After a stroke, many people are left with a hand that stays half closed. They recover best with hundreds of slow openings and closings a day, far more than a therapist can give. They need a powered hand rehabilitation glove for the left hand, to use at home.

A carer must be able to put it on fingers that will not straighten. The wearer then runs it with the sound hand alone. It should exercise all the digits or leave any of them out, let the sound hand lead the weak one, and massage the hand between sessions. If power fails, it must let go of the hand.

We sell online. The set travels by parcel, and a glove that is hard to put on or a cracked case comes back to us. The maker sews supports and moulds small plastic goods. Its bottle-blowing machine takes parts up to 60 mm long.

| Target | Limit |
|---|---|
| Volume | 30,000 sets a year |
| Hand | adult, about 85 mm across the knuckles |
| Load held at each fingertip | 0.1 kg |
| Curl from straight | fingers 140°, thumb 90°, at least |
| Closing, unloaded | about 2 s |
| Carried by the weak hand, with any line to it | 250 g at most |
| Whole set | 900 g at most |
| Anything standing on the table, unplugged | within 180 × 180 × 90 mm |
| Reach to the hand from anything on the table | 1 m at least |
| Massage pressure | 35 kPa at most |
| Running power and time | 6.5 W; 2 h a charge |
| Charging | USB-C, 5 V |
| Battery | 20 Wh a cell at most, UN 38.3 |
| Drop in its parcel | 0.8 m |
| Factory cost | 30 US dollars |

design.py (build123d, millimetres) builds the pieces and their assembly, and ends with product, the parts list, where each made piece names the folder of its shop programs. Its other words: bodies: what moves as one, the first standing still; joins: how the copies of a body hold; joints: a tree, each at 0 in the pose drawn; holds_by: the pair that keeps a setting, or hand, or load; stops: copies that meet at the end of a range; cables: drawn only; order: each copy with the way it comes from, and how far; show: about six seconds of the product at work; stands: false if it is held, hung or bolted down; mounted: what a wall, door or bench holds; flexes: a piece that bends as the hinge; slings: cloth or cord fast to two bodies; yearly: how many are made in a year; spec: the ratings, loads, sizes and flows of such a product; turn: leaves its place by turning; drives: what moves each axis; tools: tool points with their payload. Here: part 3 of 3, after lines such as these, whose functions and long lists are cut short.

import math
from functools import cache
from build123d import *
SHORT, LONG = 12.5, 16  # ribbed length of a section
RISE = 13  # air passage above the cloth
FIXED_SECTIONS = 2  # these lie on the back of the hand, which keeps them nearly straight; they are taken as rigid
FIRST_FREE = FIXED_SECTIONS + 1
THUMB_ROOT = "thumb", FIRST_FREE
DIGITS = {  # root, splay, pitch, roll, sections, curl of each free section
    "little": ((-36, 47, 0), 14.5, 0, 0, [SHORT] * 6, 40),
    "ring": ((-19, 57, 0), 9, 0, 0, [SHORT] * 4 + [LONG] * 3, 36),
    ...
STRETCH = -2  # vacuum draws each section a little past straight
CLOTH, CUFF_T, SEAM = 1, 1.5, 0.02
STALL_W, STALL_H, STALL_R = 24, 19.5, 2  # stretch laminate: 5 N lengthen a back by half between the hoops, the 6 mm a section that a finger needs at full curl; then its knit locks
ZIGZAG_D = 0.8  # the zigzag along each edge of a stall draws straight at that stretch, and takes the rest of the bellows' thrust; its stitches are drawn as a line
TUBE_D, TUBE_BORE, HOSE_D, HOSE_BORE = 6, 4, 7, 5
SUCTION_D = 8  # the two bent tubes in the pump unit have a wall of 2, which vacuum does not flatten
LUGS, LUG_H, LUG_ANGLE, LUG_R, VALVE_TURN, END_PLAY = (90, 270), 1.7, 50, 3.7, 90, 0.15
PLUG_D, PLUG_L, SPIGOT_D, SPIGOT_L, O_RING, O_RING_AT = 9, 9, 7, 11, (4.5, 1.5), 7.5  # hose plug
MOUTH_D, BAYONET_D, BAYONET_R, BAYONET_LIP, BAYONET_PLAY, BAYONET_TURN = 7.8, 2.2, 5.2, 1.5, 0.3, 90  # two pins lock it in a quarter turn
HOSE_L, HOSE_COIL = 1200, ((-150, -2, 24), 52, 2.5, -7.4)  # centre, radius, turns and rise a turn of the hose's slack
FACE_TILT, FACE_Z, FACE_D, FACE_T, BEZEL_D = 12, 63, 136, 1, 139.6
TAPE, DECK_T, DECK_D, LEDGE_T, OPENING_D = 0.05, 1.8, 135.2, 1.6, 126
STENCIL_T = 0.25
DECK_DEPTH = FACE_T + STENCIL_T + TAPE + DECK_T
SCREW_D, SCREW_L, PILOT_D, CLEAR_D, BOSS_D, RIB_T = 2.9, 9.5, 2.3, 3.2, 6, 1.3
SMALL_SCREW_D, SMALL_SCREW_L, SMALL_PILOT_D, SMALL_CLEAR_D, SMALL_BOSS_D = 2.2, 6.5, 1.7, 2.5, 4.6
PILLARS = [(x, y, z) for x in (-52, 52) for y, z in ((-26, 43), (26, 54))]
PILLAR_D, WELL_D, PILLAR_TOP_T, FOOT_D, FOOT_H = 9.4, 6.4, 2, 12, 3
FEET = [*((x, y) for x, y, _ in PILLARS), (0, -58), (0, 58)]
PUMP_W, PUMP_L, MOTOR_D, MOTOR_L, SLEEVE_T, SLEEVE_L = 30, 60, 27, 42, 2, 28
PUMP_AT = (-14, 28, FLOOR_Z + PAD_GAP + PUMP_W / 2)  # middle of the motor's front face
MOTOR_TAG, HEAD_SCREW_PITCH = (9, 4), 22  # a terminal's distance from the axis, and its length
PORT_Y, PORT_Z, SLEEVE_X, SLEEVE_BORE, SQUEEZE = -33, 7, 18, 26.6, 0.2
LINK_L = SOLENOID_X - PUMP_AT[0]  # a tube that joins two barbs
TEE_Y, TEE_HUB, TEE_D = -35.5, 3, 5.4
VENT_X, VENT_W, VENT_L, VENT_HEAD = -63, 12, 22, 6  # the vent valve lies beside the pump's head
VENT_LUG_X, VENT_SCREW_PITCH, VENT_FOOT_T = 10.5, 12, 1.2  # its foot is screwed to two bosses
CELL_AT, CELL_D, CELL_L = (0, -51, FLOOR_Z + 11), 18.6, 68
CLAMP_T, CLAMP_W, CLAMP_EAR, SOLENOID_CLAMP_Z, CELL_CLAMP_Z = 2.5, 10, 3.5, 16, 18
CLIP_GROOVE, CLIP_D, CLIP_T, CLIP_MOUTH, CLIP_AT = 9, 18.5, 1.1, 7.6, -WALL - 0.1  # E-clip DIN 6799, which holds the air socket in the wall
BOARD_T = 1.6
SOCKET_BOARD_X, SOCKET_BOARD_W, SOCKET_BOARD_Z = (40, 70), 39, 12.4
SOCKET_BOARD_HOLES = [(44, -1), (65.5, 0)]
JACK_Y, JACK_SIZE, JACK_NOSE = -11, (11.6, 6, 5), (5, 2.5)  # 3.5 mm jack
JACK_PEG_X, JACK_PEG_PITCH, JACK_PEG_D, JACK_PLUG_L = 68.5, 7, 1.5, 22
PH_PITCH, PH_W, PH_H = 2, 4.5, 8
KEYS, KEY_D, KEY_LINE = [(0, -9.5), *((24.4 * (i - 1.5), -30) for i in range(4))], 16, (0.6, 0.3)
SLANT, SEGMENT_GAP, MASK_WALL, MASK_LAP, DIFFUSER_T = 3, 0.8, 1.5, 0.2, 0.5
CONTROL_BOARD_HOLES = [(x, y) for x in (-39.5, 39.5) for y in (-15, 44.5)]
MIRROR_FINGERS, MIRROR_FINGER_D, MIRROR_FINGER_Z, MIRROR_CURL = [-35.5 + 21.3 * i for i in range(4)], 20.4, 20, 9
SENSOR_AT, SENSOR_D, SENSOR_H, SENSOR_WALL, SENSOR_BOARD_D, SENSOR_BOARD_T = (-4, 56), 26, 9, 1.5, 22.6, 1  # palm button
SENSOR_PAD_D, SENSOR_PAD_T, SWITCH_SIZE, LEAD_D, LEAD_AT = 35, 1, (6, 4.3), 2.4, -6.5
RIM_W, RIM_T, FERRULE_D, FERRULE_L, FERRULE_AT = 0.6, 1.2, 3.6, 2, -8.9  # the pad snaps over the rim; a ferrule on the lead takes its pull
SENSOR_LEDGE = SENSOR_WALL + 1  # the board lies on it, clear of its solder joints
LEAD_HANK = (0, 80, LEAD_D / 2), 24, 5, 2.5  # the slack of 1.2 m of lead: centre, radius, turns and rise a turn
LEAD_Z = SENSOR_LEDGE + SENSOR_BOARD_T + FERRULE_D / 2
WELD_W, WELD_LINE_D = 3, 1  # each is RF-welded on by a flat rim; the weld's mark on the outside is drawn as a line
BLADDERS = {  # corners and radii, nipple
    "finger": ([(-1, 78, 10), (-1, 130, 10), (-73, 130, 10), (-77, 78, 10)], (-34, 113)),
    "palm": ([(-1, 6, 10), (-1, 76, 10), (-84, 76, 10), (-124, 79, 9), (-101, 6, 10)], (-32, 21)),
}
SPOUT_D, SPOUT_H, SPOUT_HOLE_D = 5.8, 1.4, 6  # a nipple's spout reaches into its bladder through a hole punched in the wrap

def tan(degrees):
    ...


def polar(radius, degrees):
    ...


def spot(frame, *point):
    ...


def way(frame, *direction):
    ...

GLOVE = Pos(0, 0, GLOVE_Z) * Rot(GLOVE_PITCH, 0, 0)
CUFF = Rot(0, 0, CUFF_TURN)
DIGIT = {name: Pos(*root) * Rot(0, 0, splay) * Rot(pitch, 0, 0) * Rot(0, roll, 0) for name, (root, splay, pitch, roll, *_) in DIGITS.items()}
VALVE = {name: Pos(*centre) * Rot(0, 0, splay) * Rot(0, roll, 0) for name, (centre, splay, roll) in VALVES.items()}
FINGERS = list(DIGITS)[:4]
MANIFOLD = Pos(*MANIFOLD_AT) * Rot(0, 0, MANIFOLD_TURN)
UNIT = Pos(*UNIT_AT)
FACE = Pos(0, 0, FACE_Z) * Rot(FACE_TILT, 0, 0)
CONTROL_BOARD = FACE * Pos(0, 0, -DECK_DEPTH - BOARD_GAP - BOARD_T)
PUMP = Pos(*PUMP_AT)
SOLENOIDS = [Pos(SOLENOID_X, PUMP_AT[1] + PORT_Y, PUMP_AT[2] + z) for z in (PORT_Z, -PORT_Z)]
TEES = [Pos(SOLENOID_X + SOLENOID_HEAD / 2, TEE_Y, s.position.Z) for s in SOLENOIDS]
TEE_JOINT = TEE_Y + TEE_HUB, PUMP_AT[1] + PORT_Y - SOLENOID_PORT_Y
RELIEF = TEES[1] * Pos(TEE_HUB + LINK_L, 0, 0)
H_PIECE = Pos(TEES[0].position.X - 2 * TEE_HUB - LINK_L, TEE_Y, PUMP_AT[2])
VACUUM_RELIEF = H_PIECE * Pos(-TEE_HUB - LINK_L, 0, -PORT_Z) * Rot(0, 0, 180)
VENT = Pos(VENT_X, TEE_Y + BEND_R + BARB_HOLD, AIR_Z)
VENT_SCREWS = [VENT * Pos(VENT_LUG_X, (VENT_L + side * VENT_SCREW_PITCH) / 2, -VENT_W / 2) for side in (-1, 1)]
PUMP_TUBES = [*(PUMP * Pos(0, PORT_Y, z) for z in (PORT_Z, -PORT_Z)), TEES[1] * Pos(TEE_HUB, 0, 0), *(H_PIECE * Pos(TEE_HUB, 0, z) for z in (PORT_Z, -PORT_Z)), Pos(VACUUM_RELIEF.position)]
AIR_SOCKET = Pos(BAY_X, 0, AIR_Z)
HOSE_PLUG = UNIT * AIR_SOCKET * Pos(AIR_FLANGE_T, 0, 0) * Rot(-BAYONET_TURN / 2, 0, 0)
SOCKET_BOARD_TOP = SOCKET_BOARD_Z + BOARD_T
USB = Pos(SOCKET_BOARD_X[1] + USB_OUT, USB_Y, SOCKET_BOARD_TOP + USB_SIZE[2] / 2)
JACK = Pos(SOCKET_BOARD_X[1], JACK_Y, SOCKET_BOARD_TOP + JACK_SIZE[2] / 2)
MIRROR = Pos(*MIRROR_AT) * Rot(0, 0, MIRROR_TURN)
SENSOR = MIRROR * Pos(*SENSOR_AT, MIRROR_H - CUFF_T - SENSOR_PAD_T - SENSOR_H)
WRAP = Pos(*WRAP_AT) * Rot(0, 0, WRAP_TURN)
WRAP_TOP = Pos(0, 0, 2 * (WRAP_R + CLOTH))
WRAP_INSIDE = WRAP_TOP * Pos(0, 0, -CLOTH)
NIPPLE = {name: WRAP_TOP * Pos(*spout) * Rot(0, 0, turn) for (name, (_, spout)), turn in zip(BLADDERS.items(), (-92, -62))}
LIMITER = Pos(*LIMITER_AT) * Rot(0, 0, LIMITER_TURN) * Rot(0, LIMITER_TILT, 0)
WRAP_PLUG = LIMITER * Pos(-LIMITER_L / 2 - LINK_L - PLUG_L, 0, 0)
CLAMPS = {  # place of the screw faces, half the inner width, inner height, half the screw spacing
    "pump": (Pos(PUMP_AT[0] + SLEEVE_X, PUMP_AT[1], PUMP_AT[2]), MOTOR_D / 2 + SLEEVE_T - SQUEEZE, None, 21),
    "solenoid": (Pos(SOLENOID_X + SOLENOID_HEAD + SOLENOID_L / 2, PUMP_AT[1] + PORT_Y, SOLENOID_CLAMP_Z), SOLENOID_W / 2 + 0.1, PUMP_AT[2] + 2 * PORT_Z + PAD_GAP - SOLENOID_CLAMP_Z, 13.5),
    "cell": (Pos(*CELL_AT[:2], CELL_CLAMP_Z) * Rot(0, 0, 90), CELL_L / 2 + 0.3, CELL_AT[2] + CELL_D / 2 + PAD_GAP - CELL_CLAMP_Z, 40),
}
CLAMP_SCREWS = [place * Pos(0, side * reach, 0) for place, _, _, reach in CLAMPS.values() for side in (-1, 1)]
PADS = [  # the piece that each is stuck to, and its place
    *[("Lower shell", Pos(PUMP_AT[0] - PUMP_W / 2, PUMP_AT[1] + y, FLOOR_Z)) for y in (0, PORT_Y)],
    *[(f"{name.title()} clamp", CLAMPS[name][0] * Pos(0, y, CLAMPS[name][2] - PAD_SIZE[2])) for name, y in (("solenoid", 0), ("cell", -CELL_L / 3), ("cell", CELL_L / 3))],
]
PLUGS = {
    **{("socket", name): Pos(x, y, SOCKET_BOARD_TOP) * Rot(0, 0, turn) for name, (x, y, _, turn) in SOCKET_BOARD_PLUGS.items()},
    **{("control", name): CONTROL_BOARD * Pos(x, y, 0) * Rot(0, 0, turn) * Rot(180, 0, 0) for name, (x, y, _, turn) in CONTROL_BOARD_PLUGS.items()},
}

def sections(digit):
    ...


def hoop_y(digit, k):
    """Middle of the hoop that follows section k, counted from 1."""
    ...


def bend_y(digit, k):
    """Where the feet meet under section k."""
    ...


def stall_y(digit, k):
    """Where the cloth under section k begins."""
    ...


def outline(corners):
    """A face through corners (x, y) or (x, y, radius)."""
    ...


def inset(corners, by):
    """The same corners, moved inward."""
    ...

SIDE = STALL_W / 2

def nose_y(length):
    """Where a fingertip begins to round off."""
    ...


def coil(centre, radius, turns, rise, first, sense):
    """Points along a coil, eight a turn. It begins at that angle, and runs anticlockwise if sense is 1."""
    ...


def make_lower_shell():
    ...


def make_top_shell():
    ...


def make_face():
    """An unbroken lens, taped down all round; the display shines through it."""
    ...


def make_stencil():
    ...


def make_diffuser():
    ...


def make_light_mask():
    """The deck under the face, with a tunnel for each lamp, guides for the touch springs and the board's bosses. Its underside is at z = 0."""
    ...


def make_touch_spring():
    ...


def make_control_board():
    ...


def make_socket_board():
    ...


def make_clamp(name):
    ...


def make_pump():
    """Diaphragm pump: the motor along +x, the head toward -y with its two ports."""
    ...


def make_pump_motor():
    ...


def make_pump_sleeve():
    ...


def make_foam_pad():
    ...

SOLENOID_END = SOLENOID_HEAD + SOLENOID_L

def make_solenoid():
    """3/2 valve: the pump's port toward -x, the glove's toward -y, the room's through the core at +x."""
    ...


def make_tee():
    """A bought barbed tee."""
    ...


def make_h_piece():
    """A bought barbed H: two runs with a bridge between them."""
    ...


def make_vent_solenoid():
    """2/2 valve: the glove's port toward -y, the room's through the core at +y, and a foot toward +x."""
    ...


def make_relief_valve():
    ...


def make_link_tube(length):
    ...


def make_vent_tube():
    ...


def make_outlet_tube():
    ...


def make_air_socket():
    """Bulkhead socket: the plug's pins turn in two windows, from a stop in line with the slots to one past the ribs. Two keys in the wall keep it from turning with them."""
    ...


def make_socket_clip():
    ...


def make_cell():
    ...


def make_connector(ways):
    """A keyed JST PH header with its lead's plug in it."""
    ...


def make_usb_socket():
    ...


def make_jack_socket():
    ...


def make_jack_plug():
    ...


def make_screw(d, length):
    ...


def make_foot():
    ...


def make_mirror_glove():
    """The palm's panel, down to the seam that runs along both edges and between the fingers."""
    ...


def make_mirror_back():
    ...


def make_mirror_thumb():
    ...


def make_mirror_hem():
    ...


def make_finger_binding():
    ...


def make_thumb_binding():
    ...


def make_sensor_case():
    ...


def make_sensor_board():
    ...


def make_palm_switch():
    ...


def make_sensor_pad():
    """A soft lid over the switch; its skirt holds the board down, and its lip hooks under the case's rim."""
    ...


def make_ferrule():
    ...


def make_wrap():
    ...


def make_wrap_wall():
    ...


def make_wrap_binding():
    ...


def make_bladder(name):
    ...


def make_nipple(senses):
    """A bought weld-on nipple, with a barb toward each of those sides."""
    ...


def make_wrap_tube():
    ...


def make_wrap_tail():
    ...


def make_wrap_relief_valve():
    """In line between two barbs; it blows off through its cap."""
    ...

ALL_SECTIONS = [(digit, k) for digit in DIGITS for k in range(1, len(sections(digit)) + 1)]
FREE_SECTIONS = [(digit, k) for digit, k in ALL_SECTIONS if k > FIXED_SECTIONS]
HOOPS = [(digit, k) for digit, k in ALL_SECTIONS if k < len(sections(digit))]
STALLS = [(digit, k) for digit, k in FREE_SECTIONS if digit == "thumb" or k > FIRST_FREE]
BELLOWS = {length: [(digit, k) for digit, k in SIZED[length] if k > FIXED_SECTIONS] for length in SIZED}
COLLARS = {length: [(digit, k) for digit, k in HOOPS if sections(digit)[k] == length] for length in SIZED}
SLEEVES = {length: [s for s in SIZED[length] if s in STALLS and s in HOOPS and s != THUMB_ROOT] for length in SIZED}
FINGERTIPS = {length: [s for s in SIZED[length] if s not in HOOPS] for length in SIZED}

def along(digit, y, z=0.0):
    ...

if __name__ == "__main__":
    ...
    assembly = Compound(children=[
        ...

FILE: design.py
        UNIT * make_lower_shell(),  # Lower shell-1
        UNIT * make_top_shell(),  # Top shell-1
        UNIT * FACE * Pos(0, 0, -DECK_DEPTH) * make_light_mask(),  # Light mask-1
        UNIT * FACE * Pos(0, 0, DECK_T - DECK_DEPTH - DIFFUSER_T) * make_diffuser(),  # Diffuser-1
        UNIT * FACE * Pos(0, 0, -FACE_T - STENCIL_T) * make_stencil(),  # Stencil-1
        UNIT * FACE * Pos(0, 0, -FACE_T) * make_face(),  # Face-1
        UNIT * CONTROL_BOARD * make_control_board(),  # Control board-1
        *[UNIT * CONTROL_BOARD * Pos(x, y, BOARD_T) * make_touch_spring() for x, y in KEYS],  # Touch spring
        UNIT * Pos(0, 0, SOCKET_BOARD_Z) * make_socket_board(),  # Socket board-1
        UNIT * USB * make_usb_socket(),  # Charging socket-1
        UNIT * JACK * make_jack_socket(),  # Mirror socket-1
        UNIT * JACK * Pos(JACK_NOSE[1], 0, 0) * make_jack_plug(),  # Mirror plug-1
        *[UNIT * PLUGS["control", name] * make_connector(2) for name in ("pump", "outlet", "inlet", "vent")],  # Load connector
        *[UNIT * PLUGS[board, "link"] * make_connector(4) for board in ("control", "socket")],  # Link connector
        UNIT * PLUGS["socket", "cell"] * make_connector(3),  # Cell connector-1
        UNIT * PUMP * make_pump(),  # Pump head-1
        UNIT * PUMP * make_pump_motor(),  # Pump motor-1
        UNIT * PUMP * Pos(SLEEVE_X, 0, 0) * make_pump_sleeve(),  # Pump sleeve-1
        *[UNIT * place * make_foam_pad() for _, place in PADS],  # Foam pad
        UNIT * SOLENOIDS[0] * make_solenoid(),  # Outlet solenoid valve-1
        UNIT * SOLENOIDS[1] * make_solenoid(),  # Inlet solenoid valve-1
        *[UNIT * place * make_tee() for place in TEES],  # Tee
        UNIT * H_PIECE * make_h_piece(),  # H piece-1
        UNIT * VENT * make_vent_solenoid(),  # Vent solenoid valve-1
        UNIT * RELIEF * make_relief_valve(),  # Relief valve-1
        UNIT * VACUUM_RELIEF * make_relief_valve(),  # Vacuum relief valve-1
        *[UNIT * place * make_link_tube(LINK_L) for place in PUMP_TUBES],  # Pump tube
        *[UNIT * tee * Pos(0, TEE_HUB, 0) * Rot(0, 0, 90) * make_link_tube(TEE_JOINT[1] - TEE_JOINT[0]) for tee in TEES],  # Tee tube
        UNIT * make_vent_tube(),  # Vent tube-1
        UNIT * make_outlet_tube(),  # Outlet tube-1
        UNIT * AIR_SOCKET * make_air_socket(),  # Air socket-1
        UNIT * AIR_SOCKET * Pos(CLIP_AT - CLIP_T, 0, 0) * Rot(0, 90, 0) * make_socket_clip(),  # Air socket clip-1
        UNIT * Pos(*CELL_AT) * make_cell(),  # Cell-1
        UNIT * CLAMPS["pump"][0] * make_clamp("pump"),  # Pump clamp-1
        UNIT * CLAMPS["solenoid"][0] * make_clamp("solenoid"),  # Solenoid clamp-1
        UNIT * CLAMPS["cell"][0] * make_clamp("cell"),  # Cell clamp-1
        *[UNIT * place * Pos(0, 0, CLAMP_T) * make_screw(SCREW_D, SCREW_L) for place in CLAMP_SCREWS],  # Screw
        *[UNIT * Pos(x, y, z - PILLAR_TOP_T) * Rot(180, 0, 0) * make_screw(SCREW_D, SCREW_L) for x, y, z in PILLARS],  # Screw
        *[UNIT * place * Pos(0, 0, VENT_FOOT_T) * make_screw(SCREW_D, SCREW_L) for place in VENT_SCREWS],  # Screw
        *[UNIT * Pos(x, y, SOCKET_BOARD_TOP) * make_screw(SMALL_SCREW_D, SMALL_SCREW_L) for x, y in SOCKET_BOARD_HOLES],  # Board screw
        *[UNIT * CONTROL_BOARD * Pos(x, y, 0) * Rot(180, 0, 0) * make_screw(SMALL_SCREW_D, SMALL_SCREW_L) for x, y in CONTROL_BOARD_HOLES],  # Board screw
        *[UNIT * Pos(x, y, FOOT_H) * make_foot() for x, y in FEET],  # Foot
        MIRROR * make_mirror_glove(),  # Mirror glove-1
        MIRROR * make_mirror_back(),  # Mirror back-1
        MIRROR * make_mirror_thumb(),  # Mirror thumb-1
        MIRROR * make_mirror_hem(),  # Mirror hem-1
        *[MIRROR * Pos(x, 0, 0) * make_finger_binding() for x in MIRROR_FINGERS],  # Finger binding
        MIRROR * make_thumb_binding(),  # Thumb binding-1
        SENSOR * make_sensor_case(),  # Sensor case-1
        SENSOR * Pos(0, 0, SENSOR_LEDGE) * make_sensor_board(),  # Sensor board-1
        SENSOR * Pos(0, 0, SENSOR_LEDGE + SENSOR_BOARD_T) * make_palm_switch(),  # Palm switch-1
        SENSOR * Pos(0, FERRULE_AT, LEAD_Z) * make_ferrule(),  # Lead ferrule-1
        SENSOR * Pos(0, 0, SENSOR_H) * make_sensor_pad(),  # Sensor pad-1
        WRAP * make_wrap(),  # Wrap-1
        WRAP * Pos(0, 0, CLOTH) * make_wrap_wall(),  # Wrap wall-1
        WRAP * WRAP_TOP * make_wrap_binding(),  # Wrap binding-1
        WRAP * WRAP_INSIDE * make_bladder("finger"),  # Finger bladder-1
        WRAP * WRAP_INSIDE * make_bladder("palm"),  # Palm bladder-1
        WRAP * NIPPLE["finger"] * make_nipple((1,)),  # End nipple-1
        WRAP * NIPPLE["palm"] * make_nipple((1, -1)),  # Through nipple-1
        WRAP * make_wrap_tube(),  # Wrap tube-1
        WRAP * make_wrap_tail(),  # Wrap tail-1
        WRAP * LIMITER * make_wrap_relief_valve(),  # Wrap relief valve-1
        WRAP * WRAP_PLUG * Pos(PLUG_L, 0, 0) * make_link_tube(LINK_L),  # Plug tube-1
    ])


def xyz(vector):
    return [round(c, 3) for c in Vector(vector)]


def numbered(kind, groups):
    return {s: f"{size} {kind}-{i}" for length, size in ((SHORT, "Short"), (LONG, "Long")) for i, s in enumerate(groups[length], 1)}


def copies(name, first, last=None):
    return [f"{name}-{i}" for i in (range(first, last + 1) if last else range(1, first + 1))]


def made(names, material, finish, **more):
    return {name: {"folder": name.lower().replace(" ", "_"), "material": material, "finish": finish, **more} for name in names.split(", ")}


def bought(name, what, material, finish, grams, **more):
    return {name: {"bought": what, "material": material, "finish": finish, "grams": grams, **more}}

def hose(name, material, finish, length, d=TUBE_D, bore=TUBE_BORE):
    grams = round(math.pi / 4 * (d * d - bore * bore) * length * 0.0012, 1)
    return bought(name, f"{material} tube {d} x {bore}, {length} long, for the {name.lower()}", material, finish, grams, tube=d, flexible=True)


def forming_thread(d, pitch, length):
    return {"threads": [{"male": True, "d": d, "pitch": -pitch, "from": [0, 0, 0], "to": [0, 0, -length]}]}


def put(what, frame=Location(), direction=(0, 0, 1), travel=30):
    return {"put": [what] if isinstance(what, str) else what, "from": xyz(way(frame, *direction)), "travel": travel}


def group(name, first, *steps):
    return {"group": name, "steps": [{"put": [first] if isinstance(first, str) else first}, *steps]}


def cores(colours, *stations):
    """A lead in the pump unit. A station is a point, the step from core to core, and at each end the lead's direction."""
    middle = (len(colours) - 1) / 2
    through = lambda i: [["frame", xyz(UNIT.position + Vector(p) + Vector(step) * (i - middle)), *map(xyz, run)] for p, step, *run in stations]
    return [{"d": CORE_D, "finish": f"{colour} plastic", "through": through(i)} for i, colour in enumerate(colours)]


def plug_end(board, name, sense):
    frame = PLUGS[board, name]
    return spot(frame, 0, 0, PH_H), way(frame, PH_PITCH, 0, 0), way(frame, 0, 0, sense)


def service_loop(name):
    """From a plug on the control board, a loop long enough to stand the lid beside the open case."""
    end = plug_end("control", name, 1)
    return [end, *[(end[0] + Vector(x * math.copysign(1, end[0].X), 0, z), end[1]) for x, z in SERVICE_LOOP]]


SERVICE_LOOP = [(-2.2, -4), (-8, -5.5), (-22, -1.5), *[tuple(Vector(-36, -3) + polar(5.5, a))[:2] for a in range(90, 271, 45)], (-22, -9), (-10, -9.5)]
X, BACK_X, Y, BACK_Y, DOWN = (1, 0, 0), (-1, 0, 0), (0, 1, 0), (0, -1, 0), (0, 0, -1)
NUMBER = {digit: i for i, digit in enumerate(DIGITS, 1)}
LAST = {digit: len(sections(digit)) for digit in DIGITS}
BELLOWS_AT = numbered("bellows", BELLOWS) | {(d, FIXED_SECTIONS): f"Root bellows-{i}" for d, i in NUMBER.items()}
HOOP_AT = numbered("collar", COLLARS) | {(d, 0): f"Base cap-{NUMBER[d]}" for d in DIGITS} | {(d, LAST[d]): f"Tip cap-{NUMBER[d]}" for d in DIGITS}
CLOTH_AT = numbered("sleeve", SLEEVES) | numbered("fingertip", FINGERTIPS) | {(d, FIRST_FREE): f"{d.title()} knuckle-1" for d in FINGERS} | {THUMB_ROOT: "Thumb sleeve-1"}
BODY_AT = {(d, k): f"{d} {k - FIXED_SECTIONS}" if k > FIXED_SECTIONS else "frame" for d, k in ALL_SECTIONS}
BRANCH, FEED = ({d: f"{d.title()} {kind} tube-1" for d in DIGITS} for kind in ("branch", "feed"))
ORANGE, BLACK, BLUE, WHITE, GREY, GREEN = "#f59a23 fabric", "#18181a fabric", "#2a3fa0 plastic", "#f2f2f0 plastic", "#d9dcdc plastic", "#7d918d fabric"
BLACK_PLASTIC, STITCHING, WELD_MARK, CORE_D = "#141416 plastic", "#d9801a fabric", "#5f726f fabric", 1.2
PUMP_NAME, STOPCOCK_NAME = "diaphragm air pump 3.7 V 4 W, 2.5 L/min, +120 and -65 kPa", "three-port stopcock for 4 mm tube, quarter turn, with a one-armed handle and a friction plug, outlet open to the room when shut, to 200 kPa"
BAR, VACUUM_BAR, WRAP_BAR = 1.0, 0.5, 0.3  # where the three relief valves open
THUMB_IN_FIST = 33  # there it comes to lie beside the index finger
BEND_SPEED = 20  # an unloaded grip takes 0.07 litre of air and two seconds
# At 100 kPa a bellows pushes with 15 N straight, and with 10 N (short) or 8 N (long) at full curl and stretch. At -50 kPa it pulls with 8 N: 0.1 N m about the feet, 0.18 about the finger's joint
RATED_TORQUE, PEAK_TORQUE = {SHORT: 0.11, LONG: 0.07}, 0.19


def grip(closed, digits=DIGITS):
    fist = {d: DIGITS[d][5] for d in FINGERS} | {"thumb": THUMB_IN_FIST}
    return {BODY_AT[d, k]: fist[d] if closed else STRETCH for d, k in FREE_SECTIONS if d in digits}


def actuator(d):
    """Built from the tip on the bench: each neck is bonded into the piece before it, and its collar clipped over it. It is leak-tested whole before it meets the glove."""
    frame = GLOVE * DIGIT[d]
    root = group(f"{d} root", BELLOWS_AT[d, FIXED_SECTIONS], put(HOOP_AT[d, 1], frame, travel=25))
    lengths = [put(copy, frame, BACK_Y, 15) for k in range(LAST[d], FIXED_SECTIONS, -1) for copy in (BELLOWS_AT[d, k], HOOP_AT[d, k - 1])]
    return [root, group(f"{d} actuator", HOOP_AT[d, LAST[d]], *lengths, put(f"@{d} root", frame, BACK_Y, 15), put(HOOP_AT[d, 0], frame, BACK_Y, 15))]


def zigzag(d):
    """The stitching along a stall's edges and round its tip."""
    edge, free = Vector(SIDE - STALL_R, -STALL_R) + polar(STALL_R + ZIGZAG_D / 2, 45), [k for digit, k in STALLS if digit == d]
    run = [(BODY_AT[d, free[0] - 1], stall_y(d, free[0]) + CLOTH), *((BODY_AT[d, k], bend_y(d, k)) for k in free)]
    nose = Vector(0, stall_y(d, LAST[d]) + nose_y(sections(d)[-1]))
    tip = [(run[-1][0], nose + polar(edge.X, angle)) for angle in range(0, 181, 30)]
    points = [*((body, Vector(edge.X, y)) for body, y in run), *tip, *((body, Vector(-edge.X, y)) for body, y in run[::-1])]
    return {"d": ZIGZAG_D, "finish": STITCHING, "through": [[body, xyz(spot(along(d, 0), p.X, p.Y, edge.Y))] for body, p in points]}


def weld_line(name):
    """The mark of a bladder's weld on the outside of the wrap."""
    seam = WRAP * WRAP_TOP * Pos(0, 0, WELD_LINE_D / 2) * outline(inset(BLADDERS[name][0], WELD_W / 2)).outer_wire()
    steps = round(seam.length / WELD_W)
    return {"d": WELD_LINE_D, "finish": WELD_MARK, "through": [["frame", xyz(seam @ (i / steps))] for i in range(steps + 1)]}


def valve_steps(d):
    frame, i = GLOVE * VALVE[d], NUMBER[d]
    return [put(BRANCH[d], GLOVE * DIGIT[d], BACK_Y, 15), put([f"Valve body-{i}", f"Valve plug-{i}"], frame, BACK_Y, 40), put(FEED[d], frame, BACK_Y, 15)]


WRAP_NIPPLES, WRAP_BLADDERS = ["End nipple-1", "Through nipple-1"], ["Finger bladder-1", "Palm bladder-1"]
FINGER_BINDINGS = copies("Finger binding", len(MIRROR_FINGERS))
SOLENOID = ["Outlet solenoid valve-1", "Inlet solenoid valve-1"]
GLOVE_LINE = [  # each tube, and what it joins
    ("Outlet tube-1", "Tee-1", "Air socket-1"), ("Pump tube-3", "Tee-2", "Relief valve-1"), ("Pump tube-4", "Tee-1", "H piece-1"), ("Pump tube-5", "Tee-2", "H piece-1"),
    ("Pump tube-6", "H piece-1", "Vacuum relief valve-1"), ("Vent tube-1", "H piece-1", "Vent solenoid valve-1"),
]
MOTOR_END = PUMP_AT[0] + MOTOR_L + MOTOR_TAG[1]
COIL = [s.position + Vector(SOLENOID_END - 4, PORT_Z - 1.5, 0) for s in SOLENOIDS]

product = {
    "name": "Hand rehabilitation glove",
    "yearly": 30000,
    "pieces": {
        **made("Cuff, Cuff hem, Wrist flap, Palm strap", "fabric", BLACK),
        **made("Back panel, Little knuckle, Ring knuckle, Middle knuckle, Index knuckle", "fabric", ORANGE),
        **made("Thumb sleeve, Short sleeve, Long sleeve, Short fingertip, Long fingertip", "fabric", ORANGE),
        **made("Base cap, Short collar, Long collar, Tip cap", "ABS", BLUE),
        **made("Root bellows, Short bellows, Long bellows", "PVC", BLACK_PLASTIC, flexible=True),
        **bought("Valve body", STOPCOCK_NAME, "PP", WHITE, 0.7),
        **bought("Valve plug", STOPCOCK_NAME, "acetal (POM)", WHITE, 1.5),
        **{k: v for d, length in zip(DIGITS, (40, 50, 60, 58, 40)) for k, v in hose(BRANCH[d][:-2], "TPU", BLACK_PLASTIC, length).items()},
        **{k: v for d in DIGITS for k, v in hose(FEED[d][:-2], "TPU", BLACK_PLASTIC, 71 if d == "thumb" else 37).items()},
        **made("Manifold", "acetal (POM)", BLACK_PLASTIC),
        **hose("Main hose", "TPU", BLACK_PLASTIC, HOSE_L, HOSE_D, HOSE_BORE),
        **made("Hose plug, Wrap plug", "acetal (POM)", GREY),
        **bought("O-ring", "O-ring 4.5 x 1.5 NBR 70", "rubber NBR", "black rubber", 0.03),
        **made("Lower shell", "ABS V0", WHITE),
        **made("Top shell", "ABS V0", "#2b2d33 plastic"),
        **made("Light mask", "ABS V0", BLACK_PLASTIC),
        **made("Diffuser", "PC", "#2b48d8 plastic"),
        **made("Stencil", "PC", "#0b0b0e plastic"),
        **made("Face", "acrylic", "clear"),
        **made("Control board, Socket board, Sensor board", "FR4", "green plastic"),
        **made("Touch spring", "spring steel", "nickel"),
        **bought("Charging socket", "USB Type-C receptacle 5 V 3 A, GCT USB4125", "stainless steel 304", "stainless steel 304", 0.6),
        **bought("Mirror socket", "3.5 mm jack socket PJ-320D", "PA6", BLACK_PLASTIC, 0.5),
        **bought("Mirror plug", "3.5 mm jack plug, moulded on its lead", "PVC", BLACK_PLASTIC, 3),
        **bought("Load connector", "JST PH connector, 2 ways, 2 A", "PA6", WHITE, 0.2),
        **bought("Cell connector", "JST PH connector, 3 ways, 2 A", "PA6", WHITE, 0.3),
        **bought("Link connector", "JST PH connector, 4 ways, 2 A", "PA6", WHITE, 0.4),
        **bought("Pump head", PUMP_NAME, "ABS", GREY, 65),
        **bought("Pump motor", PUMP_NAME, "steel DC01", "zinc steel", 85),
        **made("Pump sleeve", "rubber EPDM", "black rubber"),
        **made("Foam pad", "foam", "black rubber"),
        **bought("Outlet solenoid valve", "3/2 air solenoid valve 3.7 V 0.9 W, to 150 kPa, side port normally closed", "steel DC01", "zinc steel", 16),
        **bought("Inlet solenoid valve", "3/2 air solenoid valve 3.7 V 0.9 W, to 150 kPa, side port normally open", "steel DC01", "zinc steel", 16),
        **bought("Vent solenoid valve", "2/2 air solenoid valve 3.7 V 0.5 W, -65 to 150 kPa, normally open, orifice 2", "steel DC01", "zinc steel", 12),
        **bought("Tee", "barbed tee for 4 mm tube", "PP", WHITE, 0.4),
        **bought("H piece", "barbed H connector for 4 mm tube", "PP", WHITE, 0.8),
        **bought("Relief valve", f"spring relief valve, opens at {100 * BAR:g} kPa", "acetal (POM)", WHITE, 1),
        **bought("Vacuum relief valve", f"spring vacuum relief valve, lets air in at -{100 * VACUUM_BAR:g} kPa, 3 L/min", "acetal (POM)", GREY, 1),
        **hose("Pump tube", "silicone", GREY, LINK_L), **hose("Tee tube", "silicone", GREY, 21.5),
        **hose("Vent tube", "silicone", GREY, 63, SUCTION_D), **hose("Outlet tube", "silicone", GREY, 74, SUCTION_D),
        **made("Air socket", "acetal (POM)", GREY),
        "Air socket clip": {"bought": f"DIN6799 {CLIP_GROOVE}"},
        **bought("Cell", "lithium cell 18650 3.7 V 3500 mAh with protection and thermistor", "PVC", "#2f6fd0 plastic", 50),
        **made("Pump clamp, Solenoid clamp, Cell clamp", "ABS V0", WHITE),
        **bought("Screw", "thread-forming pan screw 2.9 x 9.5", "steel C45", "zinc steel", 0.6, **forming_thread(SCREW_D, 1.1, SCREW_L)),
        **bought("Board screw", "thread-forming pan screw 2.2 x 6.5", "steel C45", "zinc steel", 0.25, **forming_thread(SMALL_SCREW_D, 0.8, SMALL_SCREW_L)),
        **bought("Foot", "self-adhesive rubber foot 12 x 3", "rubber", "black rubber", 0.35),
        **made("Mirror glove, Mirror back, Mirror thumb", "fabric", "#303033 fabric"),
        **made("Mirror hem, Finger binding, Thumb binding", "fabric", BLACK),
        **made("Sensor case", "ABS", BLACK_PLASTIC),
        **bought("Palm switch", "tactile switch 6 x 6 x 4.3, 12 V 50 mA", "PA6", BLACK_PLASTIC, 0.2),
        **bought("Lead ferrule", "crimp ferrule for a 2.4 mm lead, 2 long", "brass C260", "nickel", 0.1),
        **made("Sensor pad", "TPU", BLACK_PLASTIC),
        **made("Wrap, Wrap wall, Finger bladder, Palm bladder", "fabric", GREEN),
        **made("Wrap binding", "fabric", "#6b7c82 fabric"),
        **bought("End nipple", "weld-on elbow nipple for 4 mm tube", "TPU", GREY, 0.7),
        **bought("Through nipple", "weld-on tee nipple for 4 mm tube", "TPU", GREY, 0.8),
        **hose("Wrap tube", "TPU", BLACK_PLASTIC, 87),
        **hose("Wrap tail", "TPU", BLACK_PLASTIC, 1100),
        **bought("Wrap relief valve", f"in-line spring relief valve for 4 mm tube, opens at {100 * WRAP_BAR:g} kPa, 5 L/min", "acetal (POM)", WHITE, 1.5),
        **hose("Plug tube", "TPU", BLACK_PLASTIC, LINK_L),
    },
    "bodies": {
        "frame": ["Cuff-1"],
        **{BODY_AT[d, k]: [HOOP_AT[d, k], *(at[d, k + 1] for at in (BELLOWS_AT, CLOTH_AT) if k < LAST[d])] for d, k in FREE_SECTIONS},
        **{f"{d} valve": [f"Valve plug-{i}"] for d, i in NUMBER.items()},
    },
    "joins": [
        *[[name, "Cuff-1", "sew"] for name in ("Cuff hem-1", "Wrist flap-1", "Palm strap-1", "Back panel-1", "Little knuckle-1")],  # flap and strap are sewn at one end and hooked down at the other
        *[[CLOTH_AT[d, FIRST_FREE], "Back panel-1", "sew"] for d in DIGITS], ["Thumb sleeve-1", "Cuff-1", "sew"],
        *[[CLOTH_AT[d, k - 1], CLOTH_AT[d, k], "sew"] for d, k in STALLS if k > FIRST_FREE],
        # Each foot is glued to the cloth under its hoop only; its ends slide
        *[[HOOP_AT[d, k], "Cuff-1", "glue"] for d in DIGITS for k in range(FIXED_SECTIONS)],
        *[[HOOP_AT[d, FIXED_SECTIONS], "Back panel-1", "glue"] for d in DIGITS if d != "little"], *[[HOOP_AT[d, FIXED_SECTIONS], "Cuff-1", "glue"] for d in ("little", "thumb")],
        *[[CLOTH_AT[d, k], HOOP_AT[d, k - i], "glue"] for d, k in FREE_SECTIONS for i in (0, 1)],
        *[[BELLOWS_AT[d, k - 1], BELLOWS_AT[d, k], "glue"] for d, k in FREE_SECTIONS],
        *[[BELLOWS_AT[d, k], HOOP_AT[d, cap], "glue"] for d in DIGITS for k, cap in ((FIXED_SECTIONS, 0), (LAST[d], LAST[d]))],
        *[[BELLOWS_AT[d, k + 1], HOOP_AT[d, k], "glue"] for d, k in HOOPS],
        *[[BRANCH[d], HOOP_AT[d, 0], "glue"] for d in DIGITS],
        *[[tube[d], f"Valve body-{i}", "press"] for d, i in NUMBER.items() for tube in (BRANCH, FEED)],
        *[[tube, "Manifold-1", "press"] for tube in (*FEED.values(), "Main hose-1")],
        ["Main hose-1", "Hose plug-1", "press"], ["O-ring-1", "Hose plug-1", "press"], ["O-ring-2", "Wrap plug-1", "press"],
        ["O-ring-1", "Air socket-1", "press"], ["Hose plug-1", "Air socket-1", "snap"],  # the bayonet carries the pull, and its ribs keep it turned; it comes out by hand
        ["Air socket clip-1", "Air socket-1", "snap"], ["Light mask-1", "Top shell-1", "weld"],
        *[[copy, "Stencil-1", "glue"] for copy in ("Face-1", "Light mask-1", "Diffuser-1")],
        *[[copy, "Control board-1", "solder"] for copy in (*copies("Touch spring", len(KEYS)), *copies("Load connector", 4), "Link connector-1")],
        *[[copy, "Socket board-1", "solder"] for copy in ("Charging socket-1", "Mirror socket-1", "Link connector-2", "Cell connector-1")],
        ["Mirror plug-1", "Mirror socket-1", "press"],  # the socket's contact springs hold it
        *[[f"Foam pad-{i}", f"{piece}-1", "glue"] for i, (piece, _) in enumerate(PADS, 1)], ["Pump sleeve-1", "Pump motor-1", "press"],
        *[[f"Pump tube-{i}", end, "press"] for i in (1, 2) for end in ("Pump head-1", SOLENOID[i - 1])],
        *[[f"Tee tube-{i}", end, "press"] for i in (1, 2) for end in (f"Tee-{i}", SOLENOID[i - 1])],
        *[[tube, end, "press"] for tube, *ends in GLOVE_LINE for end in ends],
        *[[copy, "Lower shell-1", "glue"] for copy in copies("Foot", len(FEET))],
        *[[copy, "Mirror glove-1", "sew"] for copy in ("Mirror back-1", "Mirror thumb-1", "Mirror hem-1", "Sensor pad-1", *FINGER_BINDINGS)],
        *[[copy, "Mirror back-1", "sew"] for copy in ("Mirror thumb-1", "Mirror hem-1", *FINGER_BINDINGS)], ["Thumb binding-1", "Mirror thumb-1", "sew"],
        ["Palm switch-1", "Sensor board-1", "solder"], ["Sensor pad-1", "Sensor case-1", "snap"],
        ["Wrap binding-1", "Wrap-1", "sew"], ["Wrap wall-1", "Wrap-1", "sew"],
        *[[copy, "Wrap-1", "weld"] for copy in (*WRAP_NIPPLES, *WRAP_BLADDERS)],  # RF welds, made while the wrap lies open; it is TPU-coated on both faces
        *[[tube, end, "press"] for tube, *ends in (("Wrap tube-1", "End nipple-1", "Through nipple-1"), ("Wrap tail-1", "Through nipple-1", "Wrap relief valve-1")) for end in ends],
        *[["Plug tube-1", end, "press"] for end in ("Wrap relief valve-1", "Wrap plug-1")],
    ],
    "joints": [
        # Each section bends in the cloth. The cloth's stretch, by which the stall keeps the finger's length, is no axis of its own
        *[{"name": BODY_AT[d, k], "type": "hinge", "on": BODY_AT[d, k - 1], "moves": BODY_AT[d, k], "at": xyz(along(d, bend_y(d, k)).position),
           "axis": xyz(way(along(d, 0), *BACK_X)), "range": [STRETCH, DIGITS[d][5]], "flexes": BELLOWS_AT[d, k]} for d, k in FREE_SECTIONS],
        # The valves hang on soft tubes and give every way, which is no axis of its own
        *[{"name": f"{d} valve", "type": "hinge", "on": "frame", "moves": f"{d} valve", "at": xyz((GLOVE * VALVE[d]).position), "axis": xyz(way(GLOVE * VALVE[d], 0, 0, 1)),
           "range": [0, VALVE_TURN], "holds_by": [f"Valve plug-{i}", f"Valve body-{i}"]} for d, i in NUMBER.items()],
    ],
    "stops": [{"joint": f"{d} valve", "at": at, "between": [f"Valve plug-{i}", f"Valve body-{i}"]} for d, i in NUMBER.items() for at in (0, VALVE_TURN)]
    + [{"joint": BODY_AT[d, k], "at": STRETCH, "between": [HOOP_AT[d, k], HOOP_AT[d, k - 1]]} for d, k in FREE_SECTIONS],
    "slings": [[CLOTH_AT[d, k], BODY_AT[d, k - 1], BODY_AT[d, k]] for d, k in FREE_SECTIONS],
    "drives": [{"joint": BODY_AT[d, k], "by": [BELLOWS_AT[d, k], HOOP_AT[d, k]], "rated": RATED_TORQUE[sections(d)[k - 1]], "peak": PEAK_TORQUE, "speed": BEND_SPEED} for d, k in FREE_SECTIONS],
    "tools": [{"on": HOOP_AT[d, LAST[d]], "at": xyz(along(d, hoop_y(d, LAST[d]), -STALL_H / 2).position), "payload_kg": 0.1} for d in DIGITS],
    # Charging rail: 5 V, 2 A from the USB-C socket to the 1 A charger on the socket board, and by the three-core lead (plus, thermistor, minus) to the cell.
    # Cell rail: 3.7 V, 2 A through the cell's protection, a 3 A fuse and the four-core link lead (plus, minus, mirror, charging) to the control board.
    # Switched rail: 3.7 V, 2 A through two 4 A MOSFETs that the power key's own touch chip latches, on a 3.0 V regulator of its own. The key cuts pump, coils and controller.
    # Pump motor, 1.1 A with a ramped start, outlet and inlet solenoids, 0.25 A each, and vent solenoid, 0.14 A: a low-side driver, a flyback diode and a two-core lead each.
    # Palm switch: mirror lead, jack and link lead to an input. The other four keys go to a second touch chip, on a second 3.0 V regulator.
    # Outlet and inlet coils on: the pump fills the glove, or holds it. Both off: the pump empties it. The relief valves keep it between +100 and -50 kPa.
    # The vent valve is held shut only while a session runs. Paused, switched off, timed out or with a flat cell it falls open, and frees the hand from pressure and vacuum alike.
    "cables": [
        *cores(["black", "yellow", "red"], ((30, -44.4, 22.3), (1.4, 0, 0), (0.3, 0.7, 0.7)), ((37, -38.5, 22.6), (1.2, -1, 0)), ((44, -29, 21), (1.5, -0.5, 0)), ((49, -21, 28), (2, 0, 0)), plug_end("socket", "cell", -1)),
        *cores(["red", "black", "white", "yellow"], *service_loop("link"), ((41.5, 35, 40), (0.7, 1.8, 0)), ((44, 15, 32), (1, 1.2, -1)), plug_end("socket", "link", -1)),
        *cores(["red", "black"], *service_loop("pump"), ((38.5, 28, 33), (0, 6, 0)), ((38.5, 28, 25), (0, 14, 0)), ((MOTOR_END, PUMP_AT[1], PUMP_AT[2]), (0, 2 * MOTOR_TAG[0], 0), BACK_X)),
        *cores(["blue", "blue"], *service_loop("outlet"), ((36, 16.5, 33), (1.6, 1, 0)), (COIL[0], (2, 0, 0), BACK_Y)),
        *cores(["blue", "blue"], *service_loop("inlet"), ((38, 9, 33), (0, 2, 0)), ((37, 8, 19), (1.5, 1, 0)), (COIL[1], (2, 0, 0), BACK_Y)),
        *cores(["white", "white"], *service_loop("vent"), ((-42, 24, 40.5), (-1, 1.6, 0)), ((-51, 13, 38), (-1.4, 1.4, 0)), (spot(VENT, VENT_W / 2 - 1.5, VENT_L - 5, 0), (0, 2, 0), BACK_X)),
        {"d": LEAD_D, "finish": "black rubber", "through": [  # the mirror glove's two-core lead
            *[["frame", xyz(spot(SENSOR, 0, y, LEAD_Z)), xyz(way(SENSOR, *BACK_Y))] for y in (LEAD_AT, -SENSOR_PAD_D / 2)],
            *[["frame", xyz(spot(MIRROR, *p))] for p in ((-8, 4, 10), (-26, -12, 2), (-45, 0, LEAD_D / 2), (-54, 60, LEAD_D / 2))],
            *[["frame", xyz(p)] for p in ((22, -30, LEAD_D / 2), (24, 30, LEAD_D / 2), *coil(*LEAD_HANK, 0, 1), (20, 108, 12), (-6, 128, 4), (-38, 146, 4))],
            ["frame", xyz(spot(UNIT * JACK, JACK_NOSE[1] + JACK_PLUG_L, 0, 0)), list(BACK_X)]]},
        *[zigzag(d) for d in DIGITS],
        *[weld_line(name) for name in BLADDERS],
    ],
    "order": [
        {"put": ["Cuff-1"]},
        put("Cuff hem-1", GLOVE * CUFF, BACK_Y, 15), put("Wrist flap-1", GLOVE, DOWN, 40), put("Palm strap-1", GLOVE, DOWN, 40),
        put("Back panel-1", GLOVE), put("Little knuckle-1", GLOVE), *[put(CLOTH_AT[d, FIRST_FREE], GLOVE, DOWN, 10) for d in FINGERS[1:]],
        *[put(CLOTH_AT[d, k], GLOVE * DIGIT[d], Y, 15) for d, k in STALLS],
        *[step for d in DIGITS for step in (*actuator(d), put(f"@{d} actuator", GLOVE * DIGIT[d]))],
        *[step for d in DIGITS for step in valve_steps(d)],
        put("Manifold-1", GLOVE * MANIFOLD, BACK_Y), put("Main hose-1", GLOVE * MANIFOLD, BACK_X, 15),
        group("pump set", ["Pump head-1", "Pump motor-1"],
              put("Pump sleeve-1", direction=X, travel=45), put(copies("Pump tube", 2), direction=X, travel=15),
              *[put(valve, direction=X, travel=15) for valve in SOLENOID[::-1]], put(copies("Tee tube", 2), direction=BACK_Y, travel=15),
              put(copies("Tee", 2), direction=BACK_Y, travel=15), put("Pump tube-3", direction=X, travel=15), put("Relief valve-1", direction=X, travel=15),
              *[put(what, direction=BACK_X, travel=15) for what in (copies("Pump tube", 4, 5), "H piece-1", ["Pump tube-6", "Vent tube-1"], "Vacuum relief valve-1")],
              put("Vent solenoid valve-1", direction=Y, travel=15)),
        group("socket board", "Socket board-1", put(["Charging socket-1", "Mirror socket-1", "Link connector-2", "Cell connector-1"], travel=10)),
        group("control board", "Control board-1", put([*copies("Load connector", 4), "Link connector-1"], FACE, DOWN, 10), put(copies("Touch spring", len(KEYS)), FACE, travel=10)),
        group("top", "Top shell-1", put("Light mask-1", FACE, travel=20), *[put(copy, FACE, travel=5) for copy in ("Diffuser-1", "Stencil-1", "Face-1")],
              put("@control board", FACE, DOWN, 50), put(copies("Board screw", 3, 6), FACE, DOWN, 15)),
        group("solenoid clamp", "Solenoid clamp-1", put("Foam pad-3", direction=DOWN)), group("cell clamp", "Cell clamp-1", put(copies("Foam pad", 4, 5), direction=DOWN)),
        group("pump unit", "Lower shell-1",
              {"put": ["@socket board"], "path": [[-4, 0, 0], [0, 0, 50]]}, put(copies("Board screw", 2), travel=40),
              put("Air socket-1", direction=X), put("Air socket clip-1", travel=25),
              put(copies("Foam pad", 2), travel=50), put("@pump set", travel=60), put("Cell-1", travel=50),
              *[put(clamp, travel=40) for clamp in ("Pump clamp-1", "@solenoid clamp", "@cell clamp")], put([*copies("Screw", 6), *copies("Screw", 11, 12)], travel=40), put("Outlet tube-1", travel=30),
              put("@top", travel=40), put(copies("Screw", 7, 10), direction=DOWN, travel=70), put(copies("Foot", len(FEET)), direction=DOWN, travel=5)),
        put("@pump unit", direction=BACK_X, travel=40),
        group("hose plug", "Hose plug-1", put("O-ring-1", direction=BACK_X, travel=8)),
        put("@hose plug", direction=X, travel=14) | {"turn": {"at": xyz(HOSE_PLUG.position), "axis": list(X), "angle": BAYONET_TURN}},
        group("sensor", "Sensor board-1", put(["Palm switch-1", "Lead ferrule-1"], travel=5), put("Sensor case-1", direction=DOWN, travel=10), put("Sensor pad-1", travel=10)),
        group("mirror glove", "Mirror glove-1", put("@sensor", MIRROR, DOWN), put("Mirror back-1", MIRROR, DOWN), put("Mirror thumb-1", MIRROR, X),
              put("Mirror hem-1", MIRROR, BACK_Y, 10), *[put(copy, MIRROR, (0, 1, tan(MIRROR_CURL)), 10) for copy in FINGER_BINDINGS], put("Thumb binding-1", MIRROR, X)),
        put("@mirror glove", travel=60), put("Mirror plug-1", direction=X, travel=16),
        group("wrap plug", "Wrap plug-1", put("O-ring-2", WRAP * WRAP_PLUG, BACK_X, 8), put("Plug tube-1", WRAP * WRAP_PLUG, X, 15), put("Wrap relief valve-1", WRAP * WRAP_PLUG, X, 15),
              put("Wrap tail-1", WRAP * WRAP_PLUG, X, 15)),
        group("wrap", "Wrap-1", put("Wrap binding-1", WRAP, X, 140), put(WRAP_NIPPLES, WRAP, travel=10),
              *[{"put": [copy], "path": [[0, 0, -SPOUT_H], xyz(way(WRAP, -140, 0, 0))]} for copy in WRAP_BLADDERS],
              put("Wrap wall-1", WRAP, BACK_X, 70), put("Wrap tube-1", WRAP, travel=10), put("@wrap plug", WRAP, BACK_Y, 140)),
        put("@wrap", travel=60),
    ],
    "show": [
        {"light": True, "seconds": 0.3},
        {"move": grip(True), "seconds": 2.1},
        {"move": grip(False), "seconds": 2.1},
        {"move": {"thumb valve": VALVE_TURN}, "seconds": 0.5},
        {"move": grip(True, FINGERS), "seconds": 2.1},
    ],
    "stands": False,
    "mounted": ["Cuff-1", "Wrap-1"],
    "spec": {
        "grams": 770,
        "volts": 3.7, "watts": 6.5, "run_hours": 2,  # the pump runs for two thirds of a session, two coils for half and the vent's all through: 4.4 W from 12.95 Wh, which leaves room for ageing
        "flows": [{"of": "air", "bar": BAR, "in": xyz(spot(HOSE_PLUG, 1 - SPIGOT_L, 0, 0)), "out": xyz(along(d, hoop_y(d, LAST[d]), RISE).position),
                   "open": {f"{d} valve": 0}, "shut": {f"{d} valve": VALVE_TURN}, "bore": 2} for d in DIGITS] + [
            {"of": "air", "bar": BAR, "in": xyz(spot(UNIT * PUMP, -2, PORT_Y, PORT_Z)), "out": xyz(spot(HOSE_PLUG, PLUG_L, 0, 0)), "bore": 2},
            # The wrap takes the glove's place in the socket, and its own relief valve limits its pressure in every mode
            {"of": "air", "bar": WRAP_BAR, "in": xyz(spot(WRAP * WRAP_PLUG, 1 - SPIGOT_L, 0, 0)), "out": xyz(spot(WRAP * NIPPLE["finger"], 0, 0, -SPOUT_H - 0.9)), "bore": 2}],
    },
}
